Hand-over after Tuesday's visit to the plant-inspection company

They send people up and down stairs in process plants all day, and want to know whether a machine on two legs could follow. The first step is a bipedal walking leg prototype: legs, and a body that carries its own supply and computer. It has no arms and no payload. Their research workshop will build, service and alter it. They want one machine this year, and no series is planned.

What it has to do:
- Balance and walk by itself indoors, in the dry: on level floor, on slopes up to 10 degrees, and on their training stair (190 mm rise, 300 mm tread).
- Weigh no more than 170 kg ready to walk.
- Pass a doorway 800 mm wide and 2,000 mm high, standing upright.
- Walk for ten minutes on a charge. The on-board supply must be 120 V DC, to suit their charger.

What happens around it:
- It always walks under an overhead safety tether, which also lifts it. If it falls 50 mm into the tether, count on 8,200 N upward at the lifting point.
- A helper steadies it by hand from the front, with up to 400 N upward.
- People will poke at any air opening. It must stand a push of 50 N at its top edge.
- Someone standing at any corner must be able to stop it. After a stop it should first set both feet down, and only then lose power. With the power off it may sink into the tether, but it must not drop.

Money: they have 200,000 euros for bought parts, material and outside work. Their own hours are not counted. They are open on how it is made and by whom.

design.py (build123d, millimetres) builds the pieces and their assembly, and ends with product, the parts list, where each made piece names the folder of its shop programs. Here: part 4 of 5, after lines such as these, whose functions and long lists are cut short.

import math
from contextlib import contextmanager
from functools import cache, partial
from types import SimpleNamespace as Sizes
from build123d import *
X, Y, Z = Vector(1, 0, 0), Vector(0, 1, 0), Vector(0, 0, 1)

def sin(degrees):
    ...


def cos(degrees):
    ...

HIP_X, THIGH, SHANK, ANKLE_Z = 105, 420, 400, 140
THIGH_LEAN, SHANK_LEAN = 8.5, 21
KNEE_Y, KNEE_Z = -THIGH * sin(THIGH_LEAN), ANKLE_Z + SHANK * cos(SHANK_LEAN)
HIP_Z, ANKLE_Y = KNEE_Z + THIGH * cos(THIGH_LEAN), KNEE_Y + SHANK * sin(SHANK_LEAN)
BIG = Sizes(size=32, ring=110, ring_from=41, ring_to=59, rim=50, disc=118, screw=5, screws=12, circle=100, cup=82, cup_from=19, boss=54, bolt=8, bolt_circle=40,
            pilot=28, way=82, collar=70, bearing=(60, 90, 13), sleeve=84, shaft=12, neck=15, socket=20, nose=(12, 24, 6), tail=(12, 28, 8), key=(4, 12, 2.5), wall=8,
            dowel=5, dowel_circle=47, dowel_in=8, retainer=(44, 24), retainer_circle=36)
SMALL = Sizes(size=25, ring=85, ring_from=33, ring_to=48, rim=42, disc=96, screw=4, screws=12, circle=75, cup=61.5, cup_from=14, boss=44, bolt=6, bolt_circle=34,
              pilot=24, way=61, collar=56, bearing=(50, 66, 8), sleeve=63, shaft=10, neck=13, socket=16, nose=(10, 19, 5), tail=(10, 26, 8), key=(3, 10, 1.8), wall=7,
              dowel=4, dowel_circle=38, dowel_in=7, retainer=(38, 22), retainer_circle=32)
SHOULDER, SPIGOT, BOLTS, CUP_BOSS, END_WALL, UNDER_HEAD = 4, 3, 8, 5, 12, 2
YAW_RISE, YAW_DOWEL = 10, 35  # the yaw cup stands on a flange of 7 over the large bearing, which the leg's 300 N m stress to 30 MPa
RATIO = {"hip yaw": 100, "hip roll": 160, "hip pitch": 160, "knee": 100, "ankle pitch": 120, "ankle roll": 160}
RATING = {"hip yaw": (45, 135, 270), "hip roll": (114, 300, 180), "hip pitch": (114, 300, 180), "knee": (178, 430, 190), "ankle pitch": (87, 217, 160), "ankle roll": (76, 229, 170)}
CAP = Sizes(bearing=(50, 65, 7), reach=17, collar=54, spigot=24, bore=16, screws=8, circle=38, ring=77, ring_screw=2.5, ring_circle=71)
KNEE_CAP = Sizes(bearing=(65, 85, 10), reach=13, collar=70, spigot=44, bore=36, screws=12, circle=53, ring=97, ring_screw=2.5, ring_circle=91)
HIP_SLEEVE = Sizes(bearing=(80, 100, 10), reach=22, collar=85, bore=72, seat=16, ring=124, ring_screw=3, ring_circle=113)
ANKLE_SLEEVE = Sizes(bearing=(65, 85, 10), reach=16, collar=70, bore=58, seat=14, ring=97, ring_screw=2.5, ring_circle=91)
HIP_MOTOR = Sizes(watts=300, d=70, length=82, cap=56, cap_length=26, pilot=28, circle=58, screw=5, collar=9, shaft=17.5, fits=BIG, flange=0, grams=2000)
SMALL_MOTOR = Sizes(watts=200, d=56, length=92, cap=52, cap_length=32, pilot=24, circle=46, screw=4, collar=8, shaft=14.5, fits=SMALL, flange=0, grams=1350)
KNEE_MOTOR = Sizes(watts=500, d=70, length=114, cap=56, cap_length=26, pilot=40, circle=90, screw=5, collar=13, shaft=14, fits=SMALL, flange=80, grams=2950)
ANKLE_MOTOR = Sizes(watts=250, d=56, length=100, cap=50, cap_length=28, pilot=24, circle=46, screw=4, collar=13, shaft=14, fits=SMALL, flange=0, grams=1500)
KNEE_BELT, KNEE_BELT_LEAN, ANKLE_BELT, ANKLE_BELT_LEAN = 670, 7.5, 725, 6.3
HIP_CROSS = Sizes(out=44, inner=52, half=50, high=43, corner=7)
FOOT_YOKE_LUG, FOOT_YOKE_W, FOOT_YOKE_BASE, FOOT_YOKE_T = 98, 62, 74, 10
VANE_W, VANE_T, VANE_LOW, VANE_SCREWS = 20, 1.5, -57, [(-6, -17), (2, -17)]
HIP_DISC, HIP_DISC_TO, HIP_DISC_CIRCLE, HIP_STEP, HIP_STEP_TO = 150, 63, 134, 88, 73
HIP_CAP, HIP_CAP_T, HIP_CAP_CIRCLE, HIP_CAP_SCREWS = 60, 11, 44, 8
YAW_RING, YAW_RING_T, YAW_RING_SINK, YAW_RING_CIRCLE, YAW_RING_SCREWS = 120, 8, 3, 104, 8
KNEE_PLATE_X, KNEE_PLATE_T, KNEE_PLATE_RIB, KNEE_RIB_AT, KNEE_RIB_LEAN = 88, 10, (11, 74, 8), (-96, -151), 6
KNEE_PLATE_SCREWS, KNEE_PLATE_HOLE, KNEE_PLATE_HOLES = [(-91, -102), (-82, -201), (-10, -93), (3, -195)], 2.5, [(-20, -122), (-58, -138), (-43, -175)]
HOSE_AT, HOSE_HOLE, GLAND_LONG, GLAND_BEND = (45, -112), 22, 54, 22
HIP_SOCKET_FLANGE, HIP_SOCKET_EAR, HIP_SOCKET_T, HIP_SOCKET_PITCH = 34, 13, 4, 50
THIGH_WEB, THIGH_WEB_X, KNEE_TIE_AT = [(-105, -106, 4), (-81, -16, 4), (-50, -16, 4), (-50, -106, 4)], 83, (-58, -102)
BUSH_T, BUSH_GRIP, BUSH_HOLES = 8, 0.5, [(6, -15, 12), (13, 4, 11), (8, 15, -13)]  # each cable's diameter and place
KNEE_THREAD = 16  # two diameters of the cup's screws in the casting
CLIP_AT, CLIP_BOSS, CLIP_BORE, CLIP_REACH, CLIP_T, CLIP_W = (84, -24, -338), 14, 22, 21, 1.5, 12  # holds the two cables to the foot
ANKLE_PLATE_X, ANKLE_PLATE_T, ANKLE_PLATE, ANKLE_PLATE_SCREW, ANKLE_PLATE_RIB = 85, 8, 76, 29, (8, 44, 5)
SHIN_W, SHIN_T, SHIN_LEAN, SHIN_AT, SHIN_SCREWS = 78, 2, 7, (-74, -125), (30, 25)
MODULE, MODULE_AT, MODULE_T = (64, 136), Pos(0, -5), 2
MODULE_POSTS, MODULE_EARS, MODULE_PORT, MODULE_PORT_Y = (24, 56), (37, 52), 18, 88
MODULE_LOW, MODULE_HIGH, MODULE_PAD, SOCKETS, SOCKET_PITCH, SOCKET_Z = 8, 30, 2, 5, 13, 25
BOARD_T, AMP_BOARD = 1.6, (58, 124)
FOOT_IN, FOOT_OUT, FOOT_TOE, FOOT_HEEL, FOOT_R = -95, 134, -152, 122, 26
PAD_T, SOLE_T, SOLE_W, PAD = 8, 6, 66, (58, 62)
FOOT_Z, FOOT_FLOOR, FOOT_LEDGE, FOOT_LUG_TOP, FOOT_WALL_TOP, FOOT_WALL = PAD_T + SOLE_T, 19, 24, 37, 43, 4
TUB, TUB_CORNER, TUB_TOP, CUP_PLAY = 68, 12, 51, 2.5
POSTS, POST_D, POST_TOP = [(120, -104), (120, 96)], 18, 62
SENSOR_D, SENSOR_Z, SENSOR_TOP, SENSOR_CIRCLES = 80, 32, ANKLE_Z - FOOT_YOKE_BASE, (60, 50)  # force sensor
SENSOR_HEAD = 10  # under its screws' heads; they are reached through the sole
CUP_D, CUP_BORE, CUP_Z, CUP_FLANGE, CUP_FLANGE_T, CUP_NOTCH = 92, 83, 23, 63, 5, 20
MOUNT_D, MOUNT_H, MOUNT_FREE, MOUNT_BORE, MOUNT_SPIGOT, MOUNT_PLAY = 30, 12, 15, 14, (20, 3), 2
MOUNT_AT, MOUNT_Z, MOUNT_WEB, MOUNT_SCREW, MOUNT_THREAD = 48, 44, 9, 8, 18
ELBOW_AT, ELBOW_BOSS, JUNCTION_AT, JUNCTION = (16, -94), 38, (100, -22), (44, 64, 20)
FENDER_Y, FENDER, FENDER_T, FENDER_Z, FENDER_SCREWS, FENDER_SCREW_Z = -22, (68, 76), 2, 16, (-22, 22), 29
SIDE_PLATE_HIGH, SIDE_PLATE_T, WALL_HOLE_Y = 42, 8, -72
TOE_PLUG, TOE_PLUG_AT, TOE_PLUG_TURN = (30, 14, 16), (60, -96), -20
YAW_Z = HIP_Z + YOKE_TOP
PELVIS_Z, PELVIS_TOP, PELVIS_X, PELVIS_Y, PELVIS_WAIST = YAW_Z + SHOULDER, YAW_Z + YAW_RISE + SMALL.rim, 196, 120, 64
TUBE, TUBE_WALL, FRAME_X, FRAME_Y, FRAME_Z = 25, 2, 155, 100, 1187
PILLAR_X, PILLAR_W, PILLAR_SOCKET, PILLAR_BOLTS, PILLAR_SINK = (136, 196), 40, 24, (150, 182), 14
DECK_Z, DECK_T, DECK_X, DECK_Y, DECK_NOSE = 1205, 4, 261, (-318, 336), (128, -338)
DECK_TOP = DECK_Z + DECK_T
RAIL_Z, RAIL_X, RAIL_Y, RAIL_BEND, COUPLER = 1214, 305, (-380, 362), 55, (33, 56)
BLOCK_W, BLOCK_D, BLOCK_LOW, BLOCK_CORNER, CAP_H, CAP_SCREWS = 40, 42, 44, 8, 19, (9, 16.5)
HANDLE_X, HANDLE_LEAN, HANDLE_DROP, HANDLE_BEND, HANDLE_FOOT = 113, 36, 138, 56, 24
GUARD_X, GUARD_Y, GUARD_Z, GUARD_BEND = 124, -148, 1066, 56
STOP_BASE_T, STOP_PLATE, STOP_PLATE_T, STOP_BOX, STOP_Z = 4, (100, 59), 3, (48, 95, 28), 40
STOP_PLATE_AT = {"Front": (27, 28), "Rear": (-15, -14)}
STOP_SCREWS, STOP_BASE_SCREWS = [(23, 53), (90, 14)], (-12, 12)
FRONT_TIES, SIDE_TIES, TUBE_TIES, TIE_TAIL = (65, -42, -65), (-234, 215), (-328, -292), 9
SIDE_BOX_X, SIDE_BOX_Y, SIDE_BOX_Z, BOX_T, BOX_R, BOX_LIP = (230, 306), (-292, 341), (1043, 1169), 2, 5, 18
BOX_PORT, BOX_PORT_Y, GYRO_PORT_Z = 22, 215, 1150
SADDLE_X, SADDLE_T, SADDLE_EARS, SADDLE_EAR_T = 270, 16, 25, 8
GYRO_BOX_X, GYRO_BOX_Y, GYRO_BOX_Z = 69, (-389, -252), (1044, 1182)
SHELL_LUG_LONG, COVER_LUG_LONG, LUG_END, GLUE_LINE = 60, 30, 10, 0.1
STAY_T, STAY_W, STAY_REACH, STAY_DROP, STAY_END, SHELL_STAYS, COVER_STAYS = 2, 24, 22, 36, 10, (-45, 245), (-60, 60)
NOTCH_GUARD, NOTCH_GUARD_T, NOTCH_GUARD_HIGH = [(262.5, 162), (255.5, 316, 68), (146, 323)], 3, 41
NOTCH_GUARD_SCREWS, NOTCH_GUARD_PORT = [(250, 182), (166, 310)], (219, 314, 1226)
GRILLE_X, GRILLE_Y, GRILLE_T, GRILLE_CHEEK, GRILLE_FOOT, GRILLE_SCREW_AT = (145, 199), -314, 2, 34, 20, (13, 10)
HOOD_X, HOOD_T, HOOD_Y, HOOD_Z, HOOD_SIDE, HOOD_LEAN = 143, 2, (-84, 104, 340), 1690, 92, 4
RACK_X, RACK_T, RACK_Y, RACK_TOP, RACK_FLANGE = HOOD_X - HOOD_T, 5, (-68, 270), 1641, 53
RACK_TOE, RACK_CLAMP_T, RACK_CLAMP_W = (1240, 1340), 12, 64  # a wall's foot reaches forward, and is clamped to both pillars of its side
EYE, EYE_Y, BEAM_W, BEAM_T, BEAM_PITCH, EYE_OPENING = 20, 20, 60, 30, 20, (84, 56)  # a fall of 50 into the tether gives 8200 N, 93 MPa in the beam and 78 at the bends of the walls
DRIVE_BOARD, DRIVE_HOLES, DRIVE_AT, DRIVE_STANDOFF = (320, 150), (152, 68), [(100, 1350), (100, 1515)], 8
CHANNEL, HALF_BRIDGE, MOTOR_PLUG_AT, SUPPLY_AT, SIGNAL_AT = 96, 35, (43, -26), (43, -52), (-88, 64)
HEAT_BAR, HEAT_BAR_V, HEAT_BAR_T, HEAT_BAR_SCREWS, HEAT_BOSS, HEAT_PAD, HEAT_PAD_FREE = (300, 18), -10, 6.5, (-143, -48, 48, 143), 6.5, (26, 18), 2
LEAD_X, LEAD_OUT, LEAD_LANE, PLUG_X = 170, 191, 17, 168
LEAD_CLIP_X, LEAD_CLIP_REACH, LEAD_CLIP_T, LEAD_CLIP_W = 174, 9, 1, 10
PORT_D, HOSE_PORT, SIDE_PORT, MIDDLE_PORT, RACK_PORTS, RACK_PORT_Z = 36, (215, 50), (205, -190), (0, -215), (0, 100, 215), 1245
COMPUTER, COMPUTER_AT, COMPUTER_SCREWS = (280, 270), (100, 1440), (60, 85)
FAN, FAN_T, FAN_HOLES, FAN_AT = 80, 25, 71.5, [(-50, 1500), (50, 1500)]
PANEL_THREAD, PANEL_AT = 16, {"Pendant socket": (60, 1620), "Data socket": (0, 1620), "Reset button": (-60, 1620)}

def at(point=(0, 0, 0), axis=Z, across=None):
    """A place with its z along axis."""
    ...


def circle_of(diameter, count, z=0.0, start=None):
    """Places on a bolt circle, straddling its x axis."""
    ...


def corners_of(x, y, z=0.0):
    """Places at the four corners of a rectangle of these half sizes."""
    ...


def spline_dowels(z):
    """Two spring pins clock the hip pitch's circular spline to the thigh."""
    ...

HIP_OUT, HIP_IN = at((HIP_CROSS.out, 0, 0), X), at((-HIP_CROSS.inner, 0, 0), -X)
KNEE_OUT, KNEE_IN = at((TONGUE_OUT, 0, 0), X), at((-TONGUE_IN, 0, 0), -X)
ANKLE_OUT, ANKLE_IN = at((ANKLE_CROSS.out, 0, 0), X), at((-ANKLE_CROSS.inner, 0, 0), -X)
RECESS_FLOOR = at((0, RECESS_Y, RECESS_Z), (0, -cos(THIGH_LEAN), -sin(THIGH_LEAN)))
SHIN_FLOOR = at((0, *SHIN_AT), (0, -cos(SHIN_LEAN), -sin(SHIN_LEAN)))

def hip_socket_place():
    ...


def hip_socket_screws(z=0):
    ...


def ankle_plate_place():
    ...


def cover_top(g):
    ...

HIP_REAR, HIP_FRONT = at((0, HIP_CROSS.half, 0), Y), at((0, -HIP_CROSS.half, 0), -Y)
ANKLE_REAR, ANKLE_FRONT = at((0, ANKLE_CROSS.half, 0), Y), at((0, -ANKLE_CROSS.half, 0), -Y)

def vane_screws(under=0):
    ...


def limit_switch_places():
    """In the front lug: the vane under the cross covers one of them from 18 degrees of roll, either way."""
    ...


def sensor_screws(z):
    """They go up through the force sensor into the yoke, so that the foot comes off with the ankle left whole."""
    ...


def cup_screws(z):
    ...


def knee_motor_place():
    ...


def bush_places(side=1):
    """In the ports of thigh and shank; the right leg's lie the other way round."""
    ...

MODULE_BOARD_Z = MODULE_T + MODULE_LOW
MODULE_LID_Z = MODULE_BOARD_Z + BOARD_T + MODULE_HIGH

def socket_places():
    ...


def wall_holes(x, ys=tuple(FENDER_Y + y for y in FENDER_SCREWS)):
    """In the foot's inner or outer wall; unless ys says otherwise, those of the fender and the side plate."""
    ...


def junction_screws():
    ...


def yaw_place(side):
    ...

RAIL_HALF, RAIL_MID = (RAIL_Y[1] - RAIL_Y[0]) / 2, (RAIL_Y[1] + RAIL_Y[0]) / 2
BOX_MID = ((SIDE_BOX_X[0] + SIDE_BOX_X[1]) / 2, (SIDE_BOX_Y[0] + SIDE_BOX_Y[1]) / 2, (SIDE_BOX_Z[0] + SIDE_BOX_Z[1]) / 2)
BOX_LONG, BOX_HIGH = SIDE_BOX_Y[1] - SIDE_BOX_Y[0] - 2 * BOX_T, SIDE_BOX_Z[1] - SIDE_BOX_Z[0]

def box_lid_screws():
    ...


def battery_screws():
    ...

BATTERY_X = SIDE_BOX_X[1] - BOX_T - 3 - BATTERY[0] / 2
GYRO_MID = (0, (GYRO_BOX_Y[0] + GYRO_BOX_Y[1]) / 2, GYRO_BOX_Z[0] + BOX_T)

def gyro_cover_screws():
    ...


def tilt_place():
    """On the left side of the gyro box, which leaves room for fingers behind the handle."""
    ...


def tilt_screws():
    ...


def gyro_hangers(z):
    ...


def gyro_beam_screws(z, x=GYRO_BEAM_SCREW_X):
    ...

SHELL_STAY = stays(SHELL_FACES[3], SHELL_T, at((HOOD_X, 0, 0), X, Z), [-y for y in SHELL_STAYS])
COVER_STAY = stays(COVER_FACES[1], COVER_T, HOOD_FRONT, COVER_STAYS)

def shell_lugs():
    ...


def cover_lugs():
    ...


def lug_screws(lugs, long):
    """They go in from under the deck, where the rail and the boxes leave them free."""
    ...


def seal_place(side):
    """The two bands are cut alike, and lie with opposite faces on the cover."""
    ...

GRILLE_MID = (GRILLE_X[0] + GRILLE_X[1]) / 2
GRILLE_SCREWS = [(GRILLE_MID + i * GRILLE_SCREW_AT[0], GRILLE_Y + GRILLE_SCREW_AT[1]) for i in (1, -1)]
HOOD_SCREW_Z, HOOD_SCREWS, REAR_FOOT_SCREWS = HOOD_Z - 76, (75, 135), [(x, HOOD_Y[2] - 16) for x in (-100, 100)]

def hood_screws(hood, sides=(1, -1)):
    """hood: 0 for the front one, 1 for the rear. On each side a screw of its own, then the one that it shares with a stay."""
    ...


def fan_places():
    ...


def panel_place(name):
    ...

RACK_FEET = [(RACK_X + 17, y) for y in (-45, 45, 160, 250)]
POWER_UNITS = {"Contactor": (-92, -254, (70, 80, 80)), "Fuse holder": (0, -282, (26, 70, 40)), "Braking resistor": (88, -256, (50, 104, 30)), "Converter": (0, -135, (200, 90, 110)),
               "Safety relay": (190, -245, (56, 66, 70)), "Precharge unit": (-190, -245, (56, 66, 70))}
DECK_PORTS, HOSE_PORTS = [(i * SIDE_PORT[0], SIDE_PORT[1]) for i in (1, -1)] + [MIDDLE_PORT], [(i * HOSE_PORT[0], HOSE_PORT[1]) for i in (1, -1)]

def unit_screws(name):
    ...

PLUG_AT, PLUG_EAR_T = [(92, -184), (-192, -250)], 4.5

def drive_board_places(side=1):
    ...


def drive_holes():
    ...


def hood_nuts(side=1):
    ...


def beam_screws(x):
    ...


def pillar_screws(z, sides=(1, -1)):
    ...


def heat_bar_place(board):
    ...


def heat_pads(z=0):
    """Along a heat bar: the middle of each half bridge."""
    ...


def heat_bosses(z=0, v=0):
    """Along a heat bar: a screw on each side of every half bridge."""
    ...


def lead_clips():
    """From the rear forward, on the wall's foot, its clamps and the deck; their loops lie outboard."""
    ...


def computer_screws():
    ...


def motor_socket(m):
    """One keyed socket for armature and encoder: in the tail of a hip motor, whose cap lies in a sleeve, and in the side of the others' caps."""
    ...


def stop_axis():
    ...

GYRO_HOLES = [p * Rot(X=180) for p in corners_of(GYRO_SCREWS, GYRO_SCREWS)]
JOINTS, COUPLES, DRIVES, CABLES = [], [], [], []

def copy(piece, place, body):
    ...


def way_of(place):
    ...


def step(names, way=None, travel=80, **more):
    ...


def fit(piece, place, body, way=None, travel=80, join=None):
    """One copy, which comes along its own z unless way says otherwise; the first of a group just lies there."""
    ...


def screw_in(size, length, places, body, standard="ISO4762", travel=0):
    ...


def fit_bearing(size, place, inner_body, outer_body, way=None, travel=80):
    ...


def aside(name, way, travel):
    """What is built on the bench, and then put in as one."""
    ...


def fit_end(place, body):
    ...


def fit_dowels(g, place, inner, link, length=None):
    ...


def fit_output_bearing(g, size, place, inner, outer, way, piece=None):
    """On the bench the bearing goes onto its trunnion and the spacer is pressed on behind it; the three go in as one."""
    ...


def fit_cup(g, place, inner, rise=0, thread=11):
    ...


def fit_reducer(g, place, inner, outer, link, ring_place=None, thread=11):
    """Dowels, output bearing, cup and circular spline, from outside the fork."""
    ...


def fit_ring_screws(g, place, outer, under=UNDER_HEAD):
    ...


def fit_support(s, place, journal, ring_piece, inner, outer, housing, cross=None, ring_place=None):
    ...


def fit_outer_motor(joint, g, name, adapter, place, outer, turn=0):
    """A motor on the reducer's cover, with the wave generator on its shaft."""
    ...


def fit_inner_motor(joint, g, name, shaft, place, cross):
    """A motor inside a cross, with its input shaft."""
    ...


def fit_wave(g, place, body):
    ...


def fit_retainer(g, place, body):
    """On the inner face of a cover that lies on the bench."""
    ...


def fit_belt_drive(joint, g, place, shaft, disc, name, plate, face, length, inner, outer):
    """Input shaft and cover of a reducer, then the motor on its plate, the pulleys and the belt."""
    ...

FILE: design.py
def driven_axis(side_name, axis_name, on, moves, point, axis, limits, motor, wave, splines, belt=None, motor_at=None, ring_turns=False):
    """The joint, the hinges of its rotor and input shaft, their gearing, and the drive."""
    joint, ratio, rating, axis = f"{side_name} {axis_name}", RATIO[axis_name], RATING[axis_name], tuple(axis)
    first = f"{joint} input" if belt else f"{joint} rotor"
    JOINTS.append({"name": joint, "type": "hinge", "on": on, "moves": moves, "at": tuple(point), "axis": axis, "range": limits})
    JOINTS.append({"name": first, "type": "hinge", "on": on, "moves": first, "at": tuple(point), "axis": axis})
    COUPLES.append({"follows": first, "drive": joint, "ratio": ratio + 1 if ring_turns else -ratio, "between": [wave, splines[ring_turns]], "unit": True})
    if belt:
        JOINTS.append({"name": f"{joint} rotor", "type": "hinge", "on": on, "moves": f"{joint} rotor", "at": tuple(motor_at), "axis": axis})
        COUPLES.append({"follows": f"{joint} rotor", "drive": first, "between": [belt[1], belt[0]], "belt": belt[2]})
    DRIVES.append({"joint": joint, "by": motor, "rated": rating[0], "peak": rating[1], "speed": rating[2], "brake": False})


def handed(side, place):
    """A place of the left side, or its mirror image, which keeps its z and x and so is a proper turn."""
    flip = lambda v: Vector(side * v.X, v.Y, v.Z)
    return at(flip(place.position), flip(way_of(place)), flip(place.x_axis.direction))

def links(side):
    hip, x = Pos(side * HIP_X, 0, HIP_Z), side * HIP_X
    return hip, hip * Rot(X=-THIGH_LEAN), Pos(x, KNEE_Y, KNEE_Z) * Rot(X=SHANK_LEAN), Pos(x, ANKLE_Y, ANKLE_Z), Pos(x, ANKLE_Y, 0)


def toe_plug_place():
    return Pos(*TOE_PLUG_AT, FOOT_FLOOR) * Rot(Z=TOE_PLUG_TURN)


def build_foot(side, hand, origin, ankle, foot):
    here = lambda place: origin * handed(side, place)
    frame = fit(f"{hand.title()} foot", origin, foot)
    for place in corners_of(MOUNT_AT, MOUNT_AT, MOUNT_Z):
        fit("Rubber mount", origin * place, foot, travel=40)
        fit("Rubber mount", origin * place * Pos(Z=-MOUNT_WEB) * Rot(X=180), foot, travel=40)
        fit("Mount sleeve", origin * place * Pos(Z=-MOUNT_WEB - MOUNT_H), foot, -Z, 60)
    for post in POSTS:
        fit("Foot post", here(Pos(*post, FOOT_WALL_TOP)), foot, travel=30)
    screw_in(6, 20, [here(Pos(*p, POST_TOP - 7)) for p in POSTS], foot)
    fit("Elbow plug", here(Pos(*ELBOW_AT, FOOT_WALL_TOP)), foot, travel=30)
    fit("Junction box", here(Pos(*JUNCTION_AT, ELBOW_BOSS)), foot, travel=40)
    screw_in(4, 10, [here(p * Pos(Z=3)) for p in junction_screws()], foot, travel=40)
    fit("Fender", origin * at((side * FOOT_IN, FENDER_Y, FENDER_Z), -X * side, -Y * side), foot, travel=20)
    screw_in(3, 6, [here(p * Pos(Z=FENDER_T)) for p in wall_holes(FOOT_IN)], foot, "ISO10642")
    fit("Side plate", origin * at((side * FOOT_OUT, FENDER_Y, FOOT_Z), X * side, Y * side), foot, travel=20)
    screw_in(4, 16, [here(p * Pos(Z=SIDE_PLATE_T)) for p in wall_holes(FOOT_OUT)], foot, "ISO10642")
    fit("Toe plug", here(toe_plug_place()), foot, travel=40, join=(frame, "glue"))
    with aside(f"{hand} sensor", Z, 70):
        fit("Sensor cup", origin, foot)
        fit("Force sensor", origin, foot, travel=50)
        screw_in(6, 12, [origin * p for p in cup_screws(CUP_Z + 4.5)], foot, "ISO7380")
    screw_in(MOUNT_SCREW, 20, [origin * p for p in corners_of(MOUNT_AT, MOUNT_AT, MOUNT_Z + MOUNT_H + CUP_FLANGE_T)], foot)
    for edge, turn in ((FOOT_OUT, side), (FOOT_IN, -side)):
        middle, way = (FOOT_TOE + FOOT_HEEL) / 2, math.copysign(1, edge)
        sole = fit("Sole strip", origin * Pos(side * edge, middle, PAD_T) * Rot(Z=90 - 90 * turn), foot, -Z, 20, (frame, "glue"))
        for y in (FOOT_TOE + 2 + PAD[1] / 2, FOOT_HEEL - 2 - PAD[1] / 2):
            fit("Sole pad", here(Pos(edge - way * SOLE_W / 2, y)), foot, -Z, 20, (sole, "glue"))
    yoke = fit("Foot yoke", ankle, foot, travel=30)
    screw_in(6, SENSOR_HEAD + FOOT_YOKE_T, [origin * p for p in sensor_screws(SENSOR_TOP - SENSOR_HEAD)], foot, travel=70)
    return yoke


def build_module(hand, place, thigh, casting):
    out = way_of(place)
    for y in (MODULE_PORT_Y, -MODULE_PORT_Y):
        fit("Feed-through", place * Pos(Y=y), thigh, travel=20, join=(casting, "glue"))
    with aside(f"{hand} module", out, 60):  # it comes off by its ears, and opens from behind
        lid = fit("Module lid", place, thigh)
        for socket in socket_places():
            fit("Signal socket", place * socket, thigh, travel=15, join=(lid, "press"))
        step([copy(f"Spacer M3x{MODULE_HIGH}", place * p, thigh) for p in corners_of(*MODULE_POSTS, MODULE_BOARD_Z + BOARD_T)], -out, 40)
        screw_in(3, 6, [place * p for p in corners_of(*MODULE_POSTS, MODULE_LID_Z + MODULE_T)], thigh, "ISO10642")
        fit("Module pad", place, thigh, travel=10, join=(lid, "glue"))
        fit("Amplifier board", place * Pos(Z=MODULE_BOARD_Z), thigh, -out, 30)
        step([copy(f"Spacer M3x{MODULE_LOW}", place * p * Rot(X=180), thigh) for p in corners_of(*MODULE_POSTS, MODULE_BOARD_Z)], -out, 30)
        fit("Module base", place, thigh, -out, 30)
        screw_in(3, 6, [place * p * Rot(X=180) for p in corners_of(*MODULE_POSTS)], thigh, "ISO10642")
    screw_in(3, 6, [place * p for p in corners_of(*MODULE_EARS, MODULE_T)], thigh)


def gland_place():
    return at((KNEE_PLATE_X, *HOSE_AT), X, Z)


def build_leg(side, hand):
    hip, upper, lower, ankle, origin = links(side)
    yoke, cross, thigh, shank, hub, foot = (f"{hand} {link}" for link in ("hip yoke", "hip cross", "thigh", "shank", "ankle cross", "foot"))
    turn, knee, pitch = Rot(Y=90 - 90 * side), upper * Pos(Z=-THIGH), lower * Pos(Z=-SHANK)
    H = lambda place: handed(side, place)

    hip_yoke = fit("Hip yoke", hip, yoke)
    hip_cross = fit("Hip cross", hip * turn, cross, -Z, 120)
    splines = fit_reducer(BIG, hip * HIP_REAR, cross, yoke, hip_cross)
    motor, wave = fit_outer_motor(f"{hand} hip roll", BIG, "Hip motor", "Roll motor adapter", hip * HIP_REAR, yoke)
    fit_support(CAP, hip * HIP_FRONT, "Stub", "Stub ring", cross, yoke, hip_yoke)
    driven_axis(hand, "hip roll", yoke, cross, hip.position, -Y * side, [-20, 30], motor, wave, splines)

    thigh_casting = fit(f"{hand.title()} thigh", upper, thigh, -way_of(upper), 170)
    inside, outside, rotor = hip * H(HIP_OUT), upper * H(HIP_OUT), f"{hand} hip pitch rotor"
    fit_support(HIP_SLEEVE, upper * H(HIP_IN), "Hip sleeve", "Hip ring", cross, thigh, thigh_casting, hip_cross)
    motor = fit_inner_motor(f"{hand} hip pitch", BIG, "Hip motor", "Hip input shaft", inside, cross)
    splines = fit_reducer(BIG, inside, cross, thigh, hip_cross, outside)
    for place in spline_dowels(BIG.ring_from - BIG.dowel_in):
        fit("Spring pin", outside * place, thigh, travel=40, join=(thigh_casting, "press"))
    wave = fit_wave(BIG, inside, rotor)
    with aside(f"{hand} hip disc", way_of(outside), 40):
        fit("Hip disc", outside, thigh)
        fit_retainer(BIG, outside, thigh)
    fit_ring_screws(BIG, outside, thigh, HIP_DISC_TO - BIG.ring_to)
    screw_in(5, 25, [outside * p for p in circle_of(HIP_DISC_CIRCLE, BIG.screws, HIP_DISC_TO, 0)], thigh)
    fit_bearing(BIG.tail, outside * Pos(Z=BIG.ring_to), rotor, thigh, travel=30)
    fit_end(inside * Pos(Z=cover_top(BIG)), rotor)
    fit("Hip bearing cap", outside, thigh, travel=30)
    screw_in(3, 12, [outside * p for p in circle_of(HIP_CAP_CIRCLE, HIP_CAP_SCREWS, HIP_STEP_TO + HIP_CAP_T - 4)], thigh)
    driven_axis(hand, "hip pitch", cross, thigh, hip.position, -X, [-30 - THIGH_LEAN, 80 - THIGH_LEAN], motor, wave, splines, ring_turns=True)

    shank_casting = fit(f"{hand.title()} shank", lower, shank, -way_of(lower), 130)
    splines = fit_reducer(BIG, lower * H(KNEE_OUT), shank, thigh, shank_casting, knee * H(KNEE_OUT), KNEE_THREAD)
    fit_support(KNEE_CAP, lower * H(KNEE_IN), "Knee stub", "Knee ring", shank, thigh, thigh_casting, ring_place=knee * H(KNEE_IN))
    face = upper * H(knee_motor_place())
    motor, wave, belt = fit_belt_drive(f"{hand} knee", BIG, knee * H(KNEE_OUT), "Knee input shaft", "Knee disc", "Knee motor", (f"{hand.title()} knee motor plate", upper), face, KNEE_BELT, shank, thigh)
    screw_in(5, 20, [upper * H(at((KNEE_PLATE_X + KNEE_PLATE_T, *p), X)) for p in KNEE_PLATE_SCREWS], thigh)
    bent = THIGH_LEAN + SHANK_LEAN
    driven_axis(hand, "knee", thigh, shank, knee.position, X, [-bent, 110 - bent], motor, wave, splines, belt, face.position)

    ankle_cross = fit("Ankle cross", ankle * turn, hub, -Z, 120)
    splines = fit_reducer(SMALL, ankle * H(ANKLE_OUT), hub, shank, ankle_cross, pitch * H(ANKLE_OUT))
    fit_support(CAP, ankle * H(ANKLE_IN), "Stub", "Stub ring", hub, shank, shank_casting, ring_place=pitch * H(ANKLE_IN))
    face = lower * H(ankle_plate_place())
    motor, wave, belt = fit_belt_drive(f"{hand} ankle pitch", SMALL, pitch * H(ANKLE_OUT), "Ankle input shaft", "Ankle disc", "Ankle motor", ("Ankle motor plate", face), face, ANKLE_BELT, hub, shank)
    screw_in(4, 16, [face * p for p in corners_of(ANKLE_PLATE_SCREW, ANKLE_PLATE_SCREW, ANKLE_PLATE_T)], shank)
    driven_axis(hand, "ankle pitch", shank, hub, ankle.position, -X, [-20 - SHANK_LEAN, 45 - SHANK_LEAN], motor, wave, splines, belt, face.position)

    fit("Limit vane", ankle, hub, -Z, 30)
    screw_in(3, 6, [ankle * p for p in vane_screws(VANE_T)], hub)
    with aside(f"{hand} foot", -Z, 130):
        foot_yoke = build_foot(side, hand, origin, ankle, foot)
    rear, rotor = ankle * ANKLE_REAR, f"{hand} ankle roll rotor"
    fit_support(ANKLE_SLEEVE, ankle * ANKLE_FRONT, "Ankle sleeve", "Ankle ring", hub, foot, foot_yoke, ankle_cross)
    motor = fit_inner_motor(f"{hand} ankle roll", SMALL, "Small motor", "Roll input shaft", rear, hub)
    splines = fit_reducer(SMALL, rear, hub, foot, ankle_cross)
    wave = fit_wave(SMALL, rear, rotor)
    with aside(f"{hand} ankle roll cover", Y, 40):
        fit("Ankle disc", rear, foot)
        fit_bearing(SMALL.tail, rear * Pos(Z=SMALL.ring_to), rotor, foot, -Y, 30)
        fit_retainer(SMALL, rear, foot)
    fit_ring_screws(SMALL, rear, foot)
    fit_end(rear * Pos(Z=cover_top(SMALL)), rotor)
    driven_axis(hand, "ankle roll", hub, foot, ankle.position, -Y * side, [-20, 20], motor, wave, splines, ring_turns=True)
    # Nothing locks this axis: the other foot stands in its way until the leg is swung out
    next(joint for joint in JOINTS if joint["name"] == f"{hand} ankle roll")["after"] = {f"{hand} hip roll": 10}
    for place in limit_switch_places():
        fit("Limit switch", ankle * place, foot, travel=25)

    fit("Shin cover", lower, shank, way_of(lower * SHIN_FLOOR), 40)
    screw_in(3, 8, [lower * SHIN_FLOOR * p for p in corners_of(*SHIN_SCREWS, SHIN_T)], shank, "ISO10642")
    build_module(hand, upper * RECESS_FLOOR * MODULE_AT, thigh, thigh_casting)
    for link, place, body, casting in zip((upper, lower), bush_places(side), (thigh, shank), (thigh_casting, shank_casting)):
        fit("Cable bush", link * place, body, link.y_axis.direction, 30, (casting, "glue"))
    fit("Hip socket", upper * H(hip_socket_place()), thigh, travel=30)
    screw_in(5, 16, [upper * H(hip_socket_place() * p) for p in hip_socket_screws(HIP_SOCKET_T)], thigh)
    fit("Hose gland", upper * H(gland_place()), thigh, travel=30)
    fit("Tie mount", upper * H(at((KNEE_PLATE_X + KNEE_PLATE_T, *KNEE_TIE_AT), X)), thigh, travel=10, join=(f"{hand.title()} knee motor plate-1", "glue"))
    clip = lower * H(at(CLIP_AT, X, -Y))
    fit("Cable clip", clip, shank, clip.x_axis.direction, 40)
    screw_in(4, 8, [clip * Pos(Z=CLIP_T)], shank)
    fit_dowels(SMALL, yaw_place(side), yoke, hip_yoke, YAW_DOWEL)


def hang_leg(side, hand):
    yaw, yoke, raised = yaw_place(side), f"{hand} hip yoke", yaw_place(side) * Pos(Z=YAW_RISE)
    fit_output_bearing(BIG, "Large", yaw, yoke, "body", -Z, "Yaw trunnion")
    fit("Yaw ring", yaw, "body", -Z, 30)
    screw_in(5, 16, [yaw * p * Rot(X=180) for p in circle_of(YAW_RING_CIRCLE, YAW_RING_SCREWS, SHOULDER - YAW_RING_T + YAW_RING_SINK)], "body")
    with aside(f"{hand} leg", -Z, 60):
        build_leg(side, hand)
    splines = fit_cup(SMALL, yaw, yoke, YAW_RISE), fit(f"Circular spline {SMALL.size}", raised, "body", travel=40)
    motor, wave = fit_outer_motor(f"{hand} hip yaw", SMALL, "Small motor", "Yaw motor adapter", raised, "body", -90)  # its socket looks to the rear, where the rack is empty
    driven_axis(hand, "hip yaw", "body", yoke, links(side)[0].position, Z * side, [-15, 30], motor, wave, splines)


def fit_clinch(size, places, sheet, body="body"):
    for place in places:
        fit(f"Clinch nut M{size}", place, body, travel=12, join=(sheet, "press"))


def fit_grommets(hole, t, places):
    step([copy(f"Grommet {hole}x{t}", place, "body") for place in places], way_of(places[0]), 12)


def build_side_box(side, hand):
    H = lambda place: handed(side, place)
    box = fit(f"{hand.title()} side box", Location(), "body")
    tail = fit(f"{hand.title()} box tail", Location(), "body", Y, 20, (box, "weld"))
    for end, channel in ((1, tail), (-1, box)):  # TIG welded all round
        fit("Side box end", at((side * BOX_MID[0], BOX_MID[1] + end * BOX_LONG / 2, BOX_MID[2]), Y * end), "body", travel=20, join=(channel, "weld"))
    fit_clinch(5, [H(at((SADDLE_X, j * FRAME_Y + y, SIDE_BOX_Z[1] - BOX_T), -Z)) for j in (1, -1) for y in (-SADDLE_EARS, SADDLE_EARS)], box)
    fit("Battery", Pos(side * BATTERY_X, BOX_MID[1], SIDE_BOX_Z[0] + BOX_T), "body", -X * side, 90)
    screw_in(6, 10, [H(p) for p in battery_screws()], "body", "ISO7380")
    with aside(f"{hand} box lid", -X * side, 40):
        fit("Side box lid", Pos(side * SIDE_BOX_X[0], *BOX_MID[1:]) * Rot(Z=90 - 90 * side), "body")
        fit_grommets(BOX_PORT, BOX_T, [H(at((SIDE_BOX_X[0], BOX_MID[1] + y, BOX_MID[2]), -X)) for y in (-BOX_PORT_Y, BOX_PORT_Y)])
    screw_in(2.9, 6.5, [H(p) for p in box_lid_screws()], "body", "TAPPING")
    for j in (1, -1):
        fit("Saddle", Pos(side * SADDLE_X, j * FRAME_Y, FRAME_Z), "body", travel=30)
    screw_in(5, 12, [H(Pos(SADDLE_X, j * FRAME_Y + y, SIDE_BOX_Z[1] + SADDLE_EAR_T)) for j in (1, -1) for y in (-SADDLE_EARS, SADDLE_EARS)], "body", travel=45)


def build_gyro_box():
    chassis = fit("Gyro chassis", Location(), "body")
    fit_clinch(5, [p * Rot(X=180) for p in gyro_hangers(GYRO_BOX_Z[1] - BOX_T)], chassis)
    fit_grommets(BOX_PORT, BOX_T, [at((0, GYRO_BOX_Y[1], GYRO_PORT_Z), Y)])
    fit("Gyro unit", Pos(GYRO_MID), "body", -Y, 130)
    screw_in(5, 10, [Pos(GYRO_MID) * p * Pos(Z=BOX_T) for p in GYRO_HOLES], "body", "ISO7380")
    fit("Gyro cover", Location(), "body", -Y, 150)
    screw_in(2.9, 6.5, gyro_cover_screws(), "body", "TAPPING")
    fit("Inclinometer", tilt_place(), "body", travel=20)
    screw_in(2.9, 6.5, [p * Pos(Z=2) for p in tilt_screws()], "body", "TAPPING", 60)


def build_frame():
    for i in (1, -1):
        for j in (1, -1):
            fit("Pillar", Pos(0, j * FRAME_Y) * Rot(Z=90 - 90 * i), "body", travel=30)
    screw_in(8, 50, [p * Rot(X=180) for x in PILLAR_BOLTS for p in corners_of(x, FRAME_Y, PELVIS_Z + PILLAR_SINK)], "body")
    for side, hand in SIDES:
        hang_leg(side, hand)
    for side, hand in SIDES:
        fit("Long tube", at((side * FRAME_X, RAIL_Y[0] - BLOCK_D / 2, FRAME_Z), Y), "body", -Y, 560)
        for j in (1, -1):
            fit("Cross tube", at((side * (PILLAR_X[1] - PILLAR_SOCKET), j * FRAME_Y, FRAME_Z), X * side), "body", travel=40)
        with aside(f"{hand} side box", X * side, 120):
            build_side_box(side, hand)
    screw_in(6, 5, [p for x in (FRAME_X, PILLAR_X[1] - PILLAR_SOCKET / 2) for p in corners_of(x, FRAME_Y, FRAME_Z + TUBE / 2 + 5)], "body", "ISO4026")
    screw_in(5, 6, corners_of(SADDLE_X, FRAME_Y, FRAME_Z + TUBE / 2 + 6), "body", "ISO4026")
    fit("Gyro beam", Location(), "body", -Y, 160)
    with aside("deck", Z, 220):
        deck = fit("Deck", Location(), "body")
        fit_grommets(PORT_D, DECK_T, [Pos(*p, DECK_TOP) for p in DECK_PORTS])
        step([copy("Hose grommet", Pos(*p, DECK_TOP), "body") for p in HOSE_PORTS], Z, 12)
        fit_clinch(5, [at((side * x, y, DECK_Z), -Z) for x, y in RACK_FEET for side in (1, -1)], deck)
        with aside("pelvis guard", -Z, 30):
            guard = fit("Pelvis guard", at((0, GUARD_Y, DECK_Z), -Y), "body")
            for side in (1, -1):
                fit("Tube insert", Pos(side * GUARD_X, GUARD_Y, DECK_Z), "body", travel=30, join=(guard, "press"))
        screw_in(8, 20, [Pos(side * GUARD_X, GUARD_Y, DECK_TOP) for side in (1, -1)], "body")
    for side, hand in SIDES:
        with aside(f"{hand} rack wall", Z, 60):
            fit_clinch(4, hood_nuts(side), fit(f"{hand.title()} rack wall", Location(), "body"))
        for j in (1, -1):
            fit("Rack clamp", Pos(0, j * FRAME_Y) * Rot(Z=90 - 90 * side), "body", travel=30)
        screw_in(5, 12, [Pos(side * x, y, DECK_TOP + RACK_T) for x, y in RACK_FEET], "body")
        fit_grommets(PORT_D, RACK_T, [at((side * RACK_X, y, RACK_PORT_Z), X * side) for y in RACK_PORTS])
    screw_in(5, 30, pillar_screws(DECK_TOP + RACK_T + RACK_CLAMP_T), "body")
    clips = [handed(side, p) for side, _ in SIDES for p in lead_clips()]
    step([copy("Lead clip", p, "body") for p in clips], Z, 20)
    screw_in(4, 10, [p * Pos(Z=LEAD_CLIP_T) for p in clips], "body")
    screw_in(5, 16, gyro_beam_screws(DECK_TOP), "body")
    screw_in(6, 8, [p * Rot(X=180) for p in gyro_beam_screws(FRAME_Z - TUBE / 2 - 8, FRAME_X)], "body", "ISO4026")
    with aside("gyro box", -Z, 40):
        build_gyro_box()
    screw_in(5, 35, gyro_hangers(DECK_TOP), "body")
    for x, y in PLUG_AT:
        fit("Plug cluster", Pos(x, y + 8, DECK_Z), "body", -Z, 180)
        screw_in(4, 8, [at((x, y, DECK_Z - PLUG_EAR_T), -Z)], "body", travel=180)


def build_rack():
    for name, (x, y, _) in POWER_UNITS.items():
        fit(name, Pos(x, y, DECK_TOP), "body", travel=40)
        screw_in(4, 8, [Pos(*p, DECK_TOP + 4) for p in unit_screws(name)], "body", travel=125)
    fit("Computer", Pos(0, COMPUTER_AT[0], COMPUTER_AT[1] - COMPUTER[1] / 2), "body", Y, 340)
    screw_in(5, 12, [handed(side, p) for side in (1, -1) for p in computer_screws()], "body", "ISO7380")
    with aside("lifting beam", Z, 40):
        fit("Lifting beam", Location(), "body")
        fit("Eye bolt", Pos(0, EYE_Y, RACK_TOP), "body", travel=40)
    screw_in(8, 20, beam_screws(RACK_X) + beam_screws(-RACK_X), "body")
    for side in (1, -1):
        for board in drive_board_places(side):
            bar = fit("Heat bar", heat_bar_place(board), "body", travel=30)  # on heat paste
            screw_in(3, 10, [heat_bar_place(board) * Pos(u, 0, HEAT_BAR_T) for u in HEAT_BAR_SCREWS], "body", "ISO10642")
            for place in heat_pads(HEAT_BAR_T):
                fit("Heat pad", heat_bar_place(board) * place, "body", travel=30, join=(bar, "glue"))
            step([copy(f"Spacer M3x{DRIVE_STANDOFF}", board * p * Pos(Z=-DRIVE_STANDOFF), "body") for p in drive_holes()], X * side, 30)
            fit("Drive board", board, "body", travel=30)
            screw_in(3, 8, [board * p for p in heat_bosses(BOARD_T, HEAT_BAR_V)], "body")
            screw_in(3, 6, [board * p * Pos(Z=BOARD_T) for p in drive_holes()], "body")


def build_hoods():
    for side in (1, -1):
        fit("Vent grille", Pos(side * GRILLE_MID, GRILLE_Y, DECK_TOP), "body", travel=30)
    screw_in(4, 8, [Pos(side * x, y, DECK_TOP + GRILLE_T) for side in (1, -1) for x, y in GRILLE_SCREWS], "body")
    for side, hand in SIDES:
        fit(f"{hand.title()} notch guard", Location(), "body", travel=60)
        screw_in(4, 8, [Pos(side * x, y, DECK_TOP + NOTCH_GUARD_T) for x, y in NOTCH_GUARD_SCREWS], "body", travel=50)
    with aside("rear hood", Y, 260):
        hood = fit("Rear hood", Location(), "body")
        fit_clinch(4, [Pos(*p, DECK_TOP + HOOD_T) for p in REAR_FOOT_SCREWS], hood)
        for name in PANEL_AT:
            fit(name, panel_place(name), "body", travel=40)
            fit("Panel nut", panel_place(name) * Pos(Z=-HOOD_T) * Rot(X=180), "body", travel=30)
        for fan in fan_places():
            fit("Fan", fan, "body", travel=30)
            screw_in(4, 10, [fan * p * Rot(X=180) for p in corners_of(FAN_HOLES / 2, FAN_HOLES / 2, -HOOD_T)], "body", "ISO7380")
    screw_in(4, 10, [at((*p, DECK_Z), -Z) for p in REAR_FOOT_SCREWS], "body")
    with aside("front hood", Z, 120):
        fit_clinch(4, [p * Pos(Z=-HOOD_T) * Rot(X=180) for p in COVER_STAY.places], fit("Front hood", Location(), "body"))
    screw_in(4, 10, hood_screws(0)[:2] + hood_screws(1)[:2], "body", "ISO7380")
    for piece, s, places in (("Cover stay", COVER_STAY, COVER_STAY.places), ("Shell stay", SHELL_STAY, [handed(side, p) for side in (1, -1) for p in SHELL_STAY.places])):
        for k, place in enumerate(places, 1):
            with aside(f"{piece.lower()} {k}", way_of(place), 30):
                fit_clinch(4, [place * s.top * Pos(Z=-STAY_T) * Rot(X=180)], fit(piece, place, "body"))
        screw_in(4, 12, [p * Pos(Z=STAY_T) for p in places], "body", "ISO7380", 40)


def fit_lugs(piece, places, cover):
    for place in places:
        fit(piece, place, "body", -place.x_axis.direction, 20, (cover, "glue"))


def build_covers():
    """They go on last, and lift off with the rail in place."""
    with aside("centre cover", Z, 470):
        cover = fit("Centre cover", Location(), "body")
        fit_lugs("Cover lug", cover_lugs(), cover)
        for side in (1, -1):
            fit("Seal band", seal_place(side), "body", X * side, 20, (cover, "glue"))
    screw_in(5, 12, lug_screws(cover_lugs(), COVER_LUG_LONG), "body")
    screw_in(4, 8, COVER_STAY.screws, "body", "ISO7380")
    for side, hand in SIDES:
        lugs = [handed(side, p) for p in shell_lugs()]
        with aside(f"{hand} shell", Z, 490):
            shell = fit(f"{hand.title()} shell", Location(), "body")
            fit_lugs("Shell lug", lugs, shell)
            fit(f"{hand.title()} vent trim", Location(), "body", -Y, 20, (shell, "glue"))
        screw_in(5, 12, lug_screws(lugs, SHELL_LUG_LONG), "body", travel=160)
        screw_in(4, 8, [handed(side, p) for p in SHELL_STAY.screws], "body", "ISO7380")


def fit_cap(place):
    fit("Rail cap", place, "body", travel=16)
    screw_in(4, 16, [place * p for p in corners_of(*CAP_SCREWS, 10.5)], "body")


def stop_switch_place(side, end):
    """end: -1 at the front, 1 at the rear."""
    x, y = STOP_PLATE_AT["Front" if end < 0 else "Rear"]
    return at((side * (FRAME_X + x), RAIL_Y[end > 0] - end * y, RAIL_Z + CAP_H + STOP_BASE_T), Y * end, X * -end)


def build_stop(side, end, cap):
    turn, top, switch = side * -end, cap.position + Z * CAP_H, stop_switch_place(side, end)
    with aside(f"stop bracket {side:+} {end:+}", Z, 12):
        foot = fit("Front stop base" if end < 0 else "Rear stop base", at(top + Z * (STOP_BASE_T * (turn < 0)), Z * turn, X * side), "body")
        plate = at(switch.position + Y * (end * STOP_PLATE_T * (turn < 0)), -Y * side, X * side)
        fit("Stop plate", plate, "body", Z, 20, (foot, "weld"))  # TIG, a fillet on the outer side
    screw_in(4, 10, [Pos(top + Vector(x, 0, STOP_BASE_T)) for x in STOP_BASE_SCREWS], "body")
    step([copy("Stop switch" if turn > 0 else "Mirrored stop switch", switch, "body"), copy("Stop button", switch * handed(turn, stop_axis()), "body")], X * side, 110)
    screw_in(3, 10, [switch * Pos(turn * x, y, STOP_PLATE_T) for x, y in STOP_SCREWS], "body")


def build_rail():
    """Each half comes in from its side with its two blocks, which slide onto the cross tubes."""
    ends = [(side, end, Pos(side * FRAME_X, y, RAIL_Z) * Rot(Z=90 + 90 * side)) for side in (1, -1) for end, y in zip((-1, 1), RAIL_Y)]
    couplers = [at((0, y, RAIL_Z), X, Z) for y in RAIL_Y]
    for _, end, place in ends:
        fit("Rail block", place, "body", Y * end, 60)
    screw_in(6, 8, [p * at((TUBE / 2 + 8, 0, FRAME_Z - RAIL_Z), X) for *_, p in ends], "body", "ISO4026", 20)
    for side, hand in SIDES:
        flanks = [Pos(side * RAIL_X, j * FRAME_Y, RAIL_Z) * Rot(Z=-90) for j in (1, -1)]
        with aside(f"{hand} rail", X * side, 340):
            fit("Rail half", Pos(0, RAIL_MID, RAIL_Z) * Rot(Z=90 - 90 * side), "body")
            for place in flanks:
                fit("Rail block", place, "body", -Z, 30)
                fit_cap(place)
        for place in flanks:
            fit("Knob screw", place * at((TUBE / 2, 0, FRAME_Z - RAIL_Z), X), "body", travel=15)
        if side > 0:
            for place in couplers:
                fit("Rail coupler", place, "body", -X, 40)
    screw_in(4, 4, [p * at((TUBE / 2 + 4, 0, z), X) for p in couplers for z in (-14, 14)], "body", "ISO4026", 10)
    for *_, place in ends:
        fit_cap(place)
    clamps, lean = [Pos(side * HANDLE_X, RAIL_Y[0], RAIL_Z) for side in (1, -1)], Vector(0, sin(HANDLE_LEAN), cos(HANDLE_LEAN))
    with aside("handle", -Z, 14):
        handle = fit("Handle", at((0, RAIL_Y[0], RAIL_Z), X.cross(lean), X), "body")
        for place in clamps:  # TIG welded round the tube
            fit("Handle clamp", place, "body", lean, 20, (handle, "weld"))
    for place in clamps:
        fit_cap(place)
    for side, end, place in ends:
        build_stop(side, end, place)
    for point, axis, half in [((x, RAIL_Y[0], RAIL_Z), X, 1 + (x < 0)) for x in FRONT_TIES] + [((RAIL_X, y, RAIL_Z), Y, 1) for y in SIDE_TIES]:
        fit("Cable tie", at(point, axis, -Z), "body", Z, 30, (f"Rail half-{half}", "tie"))
    for y in TUBE_TIES:
        fit("Cable tie", at((FRAME_X, y, FRAME_Z), Y, -X), "body", -Z, 30, ("Long tube-1", "tie"))


SIDES = ((1, "left"), (-1, "right"))
fit("Pelvis", Location(), "body")
build_frame()
build_rack()
build_hoods()
build_rail()
build_covers()

# ================================================================ cables
# Rails:  120 V (140 fresh), 40 A: two 60 V packs in series, through the power plugs, which are its isolator and take the charger, the 40 A fuse and both poles
#         of the contactor to the four drive boards and the braking chopper. It floats: gate drivers, current sensors and converters part it from logic and frame.
#         5 V 20 A (computer, encoders), 12 V 5 A (gyro unit, inclinometer, amplifier boards, fans) and 24 V 2 A (safety relay, contactor, precharge unit):
#         from the converter, ahead of the contactor. A drive board makes its own 12 and 5 V from the bus. Every terminal on the deck is shrouded.
# Motors: 0.22 N m an ampere, each on an H-bridge with its own fuse, current sensor and latching trip, worked by the computer's PWM and digital cards. At their peaks
#         the knee takes 17.4 A and hip pitch 12, on a board's middle bridge, which trips at 20 A; hip roll takes 12 and the others 9, on the outer ones, which trip at 13 A.
#         A side's upper board drives hip yaw, pitch and roll by three leads; its lower board drives ankle pitch, knee and ankle roll through the hose and the hip socket.
#         The ankle roll's cores go on through the loops at knee and ankle to the foot's junction box, and from there to the motor.
# Inputs: the encoders are absolute over 4096 turns, and a cell on their card keeps them counting when the power is off, so every angle is known at switching on. They are
#         zeroed once, with the machine in a setting frame that takes it by the stubs' bores and the soles. Their pairs lie in the motors' cables, or beside them at the hips.
#         A force sensor goes through toe plug, elbow plug and ankle loop to its thigh's amplifier board, and on to the A/D card; the limit switches through the junction
#         box and the ankle roll's cable to the digital card; gyro unit and inclinometer through the deck's middle port to the A/D card.
# Orders: the operator's console plugs into the data socket in the rear hood, whose isolated RS-422 line goes to the computer's serial card. It starts and ends a walk, sets
#         gait and direction, zeroes the encoders and reads the trips; if the line falls silent, the computer sets both feet down and halts.
# Stop:   the four buttons and the pendant, which the operator holds out of reach of the legs, latch, and lie in the safety relay's two loops. The relay tells the computer
#         at once, which sets both feet down and halts; after 1.5 s it drops the contactor and the bridges' RUN lines, whatever the computer does. The computer can drop it too.
#         Bleeders empty the bus to 60 V in 10 s.
#         There are no friction brakes: without RUN, after a trip or with the power off, a transistor that the motor's own voltage turns on loads it with a resistor, of 6.8 ohm on
#         a middle bridge and 10 on the others. From full speed the knee then brakes with 13 A, under its peak, and pulls its belt with 180 N; under the machine's weight it
#         sinks at 70 degrees a second at most, until the tether takes the machine.
# Start:  releasing a button starts nothing. On the reset button or the pendant's, and only if the contactor's mirror contact shows it open, the precharge unit fills the
#         bus through 47 ohm (3 A, 2 s), and then the contactor closes. The unit reports the battery's voltage, and the computer halts the machine at 105 V.
# A cable with several cores is drawn as one, without its plugs, and where cores branch from a hose or plug they begin at its mouth
SHEATH, RED, ORANGE, GREY = "black rubber", "#b3261a plastic", "#d9731c plastic", "#4d4a45 plastic"


def on(body, place, *points, side=1):
    """Points (x, y, z) or (x, y, z, direction) of a left link, fixed on a body."""
    flip = lambda v: Vector(side * v[0], v[1], v[2])
    turn = Location((0, 0, 0), place.orientation)
    return [(body, (place * Pos(flip(p))).position, (turn * Pos(flip(tuple(p[3])))).position if len(p) > 3 else None) for p in points]


def fixed(*points, side=1):
    return on("body", Location(), *points, side=side)


def cable(d, finish, *runs):
    """Where no direction is given, it runs midway between its two neighbours."""
    points, through = [p for run in runs for p in run], []
    for k, (body, p, way) in enumerate(points):
        chords = [(b[1] - a[1]).normalized() for a, b in zip(points[max(k - 1, 0):], points[max(k - 1, 0) + 1:k + 2])]
        through.append([body, [round(v, 1) for v in p], [round(v, 3) for v in (way or sum(chords, Vector())).normalized()]])
    CABLES.append({"d": d, "finish": finish, "through": through})


def wire_leg(side, hand):
    hip, upper, lower, ankle, origin = links(side)
    body, yoke, cross, thigh, shank, hub, foot = (partial(on, name, place, side=side) for name, place in (
        ("body", Location()), (f"{hand} hip yoke", hip), (f"{hand} hip cross", hip), (f"{hand} thigh", upper), (f"{hand} shank", lower), (f"{hand} ankle cross", ankle), (f"{hand} foot", origin)))
    face, floor = RACK_X + DRIVE_STANDOFF + BOARD_T, COMPUTER_AT[1] - COMPUTER[1] / 2
    plug = lambda board, k: (face, DRIVE_AT[board][0] + k * CHANNEL + side * MOTOR_PLUG_AT[0], DRIVE_AT[board][1] + MOTOR_PLUG_AT[1])
    mouth, yaw_socket = (*HOSE_PORT, DECK_TOP + 22), YAW_Z + YAW_RISE + SMALL.ring_to + SMALL_MOTOR.collar - motor_socket(SMALL_MOTOR).position.Z
    pitch_plug = HIP_CROSS.out - END_WALL + motor_socket(HIP_MOTOR).position.Z - 4.5
    roll_plug = HIP_CROSS.half + BIG.ring_to + HIP_MOTOR.collar - motor_socket(HIP_MOTOR).position.Z + 4.5
    gland = lambda dy, dz, way=-X: (KNEE_PLATE_X + 8, HOSE_AT[0] + dy, HOSE_AT[1] + dz, way)

    def to_plug(k, port):
        """From a port of the wall, up the lane beside the lower board's plug, to the upper board's."""
        _, y, z = plug(1, k)
        lane = y + side * LEAD_LANE
        return (LEAD_X + 3, (port + lane) / 2, 1257), (LEAD_X, lane, 1304, Z), (LEAD_X, lane, z - 70, Z), (LEAD_OUT, y + side * 11, z - 25), (PLUG_X, y, z, -X), (face, y, z, -X)

    def under(m, face):
        """The socket of a motor on a plate, which looks down the link."""
        socket = face * Rot(Z=-90) * motor_socket(m)
        return (*socket.position, -way_of(socket))

    cable(6, SHEATH, body((HIP_X, SMALL_MOTOR.cap / 2, yaw_socket + 3, Y), (109, 70, 1245), (RACK_X, 97, 1252, X), *to_plug(-1, 97)))
    cable(8, SHEATH, cross((pitch_plug, 0, -3, (-0.35, 0.8, 0.5)), (-92, 58, 48)), body((20, 160, 1036), (28, 208, 1122), (50, 150, 1200), (100, 96, 1238), (RACK_X, 94, 1241, X), *to_plug(0, 94)))
    cable(8, SHEATH, yoke((-3, roll_plug, 0, Z), (-6, 240, 85)), body((84, 262, 1110), (50, 200, 1195, Z), (95, 212, 1243), (RACK_X, 215, 1244, X), *to_plug(1, 215)))
    cable(4, GREY, body((HIP_X, SMALL_MOTOR.cap / 2, yaw_socket - 4, Y), (98, 56, 1240), (90, 64, floor, Z)))
    cable(4, GREY, cross((pitch_plug + 2, 0, 5, (-0.35, 0.8, 0.5)), (-91, 50, 58)), body((10, 152, 1042), (12, 200, 1128), (20, 135, 1215), (20, 100, floor, Z)))
    cable(4, GREY, yoke((5, roll_plug - 2, 0, Z), (2, 252, 85)), body((80, 284, 1110), (36, 215, 1195, Z), (36, 215, floor, Z)))

    for k in (-1, 0, 1):
        _, y, z = plug(0, k)
        near = min(max(y, mouth[1] - 22), mouth[1] + 50)  # the lead turns outward only here, between two of the shell's lugs
        along = [(LEAD_OUT - 2, (y + near) / 2, 1262 - 6 * k * side), (LEAD_OUT + 1, near, 1257 - 6 * k * side)] * (near != y)
        cable(6, SHEATH, body((face, y, z, X), (PLUG_X, y, z, X), (LEAD_OUT, y + side * 9, z - 28), *along, (*mouth, -Z)))
    cable(8, GREY, body((*mouth, Z), (192, 88, 1254), (RACK_X, 106, 1242, -X), (70, 106, floor, Z)))
    cable(20, SHEATH, body((*mouth, -Z), (*HOSE_PORT, DECK_Z - 15, -Z), (212, 152, 1070)), thigh((112, 76, 92), (140, 72, 8), (KNEE_PLATE_X + GLAND_LONG + GLAND_BEND, HOSE_AT[0], HOSE_AT[1] + GLAND_BEND, -Z)))

    cable(7, SHEATH, thigh(gland(-5, 0), (45, 40, -120), (4, 26, -168), (-26, -4, -204), under(KNEE_MOTOR, knee_motor_place())))

    def over_knee(k):
        """Through hole k of the thigh's bush and of the shank's, in a loop that is long enough for the straight leg."""
        (_, x, y), (above, below) = BUSH_HOLES[k], bush_places()
        return thigh((*(above * Pos(x, y)).position, way_of(above)), (x + 32, 115, -365)) + shank((x + 32, 115, -140), (*(below * Pos(x, y)).position, -Y))

    module = upper * RECESS_FLOOR * MODULE_AT
    for socket in socket_places():
        x, end = socket.position.X, math.copysign(1, socket.position.Y)
        cable(2.5, SHEATH, on(f"{hand} thigh", module, (x, end * (MODULE[1] / 2 + 11), SOCKET_Z, Y * end), (0.6 * x, end * (MODULE_PORT_Y + 4), 16), (0.2 * x, end * MODULE_PORT_Y, 2, -Z)))
    cable(6, GREY, on(f"{hand} thigh", module, (0, MODULE_PORT_Y, -10, -Z)), thigh((4, -55, -200), (18, 8, -196), (28, 40, -150), (58, 47, -114), gland(0, 5.5, X)))

    cable(6, SHEATH, thigh(gland(0, -6), (46, 45, -123), (-6, 34, -168), (-15, -14, -262)), over_knee(0), shank((-14, -18, -200), (-28, -27, -162), under(ANKLE_MOTOR, ankle_plate_place())))
    elbow, clip = (ELBOW_AT[0] + 26, ELBOW_AT[1], FOOT_WALL_TOP + 23), Vector(CLIP_AT) + (CLIP_BORE / 2 + CLIP_T, -CLIP_REACH, 0)
    junction = lambda dx, dy, way=-Z: (JUNCTION_AT[0] + dx, JUNCTION_AT[1] + dy, ELBOW_BOSS + JUNCTION[2], way)
    cable(13, "#1f1b18 plastic", on(f"{hand} thigh", module, (0, -MODULE_PORT_Y, -10, -Z)), thigh((2, -34, -316)), over_knee(1),
          shank((4, -22, -214), (12, -62, -210), (56, -76, -222), (82, -56, -272), (*(clip + (2.8, 2.8, 0)), -Z)), foot((138, -62, 128), (142, -76, 86), (98, -92, 67), (*elbow, -X)))
    cable(8, "#1f1b18 plastic", thigh(gland(5, 0), (52, 50, -121), (10, 38, -170), (12, -10, -250)), over_knee(2),
          shank((15, -22, -192), (17, -66, -194), (40, -84, -203), (70, -78, -226), (84, -68, -278), (*(clip - (4.7, 4.7, 0)), -Z)),
          foot((58, -74, 121, (0, -5, -8)), (78, -85, 94, (10, 1, -5)), (119, -40, 90, (-1, 15, -3)), junction(14, 8)))  # the loop is long enough for toe down at full roll
    roll_socket = ANKLE_REAR * Pos(Z=-END_WALL) * Rot(Z=90) * motor_socket(SMALL_MOTOR)
    cable(6, SHEATH, hub((*roll_socket.position, way_of(roll_socket))), foot((22, -82, 92), (66, -66, 92), (88, -34, 82), junction(-8, 8)))
    for place in limit_switch_places():
        x, y, z = (place * Pos(Z=7)).position + Z * ANKLE_Z
        cable(3, SHEATH, foot((x, y, z, -Y), (x + 12, y - 10, z - 10), (66, -72, 74), junction(x / 8 - 8, -12, (0.3, 1, -1))))
    plug_end, plug_top = toe_plug_place() * at((TOE_PLUG[0] / 2, 0, TOE_PLUG[2] / 2), X), toe_plug_place() * Pos(4 - TOE_PLUG[0] / 2, 0, TOE_PLUG[2])
    cable(6, SHEATH, foot((ELBOW_AT[0] - 12, ELBOW_AT[1], FOOT_WALL_TOP + 10, -X), (-18, -108, 47), (2, -125, 37, X), (76, -126, 33, X), (94, -116, 29), (*plug_end.position, -way_of(plug_end))))
    cable(6, GREY, foot((*plug_top.position, Z), (36, -78, 51), (12, -74, 52), (0, -SENSOR_D / 2 - 14, FOOT_WALL_TOP + 9, Y)))
    cable(6, SHEATH, shank((-30, 23, -205, (-0.3, 1, -0.5)), (-46, 50, -238), (-68, 50, -295), (-80, 46, -370)), foot((-86, 36, 112), (1.5 - TUB, 8, TUB_TOP, -Z)))  # bonds the foot to the shank; its lugs aren't drawn
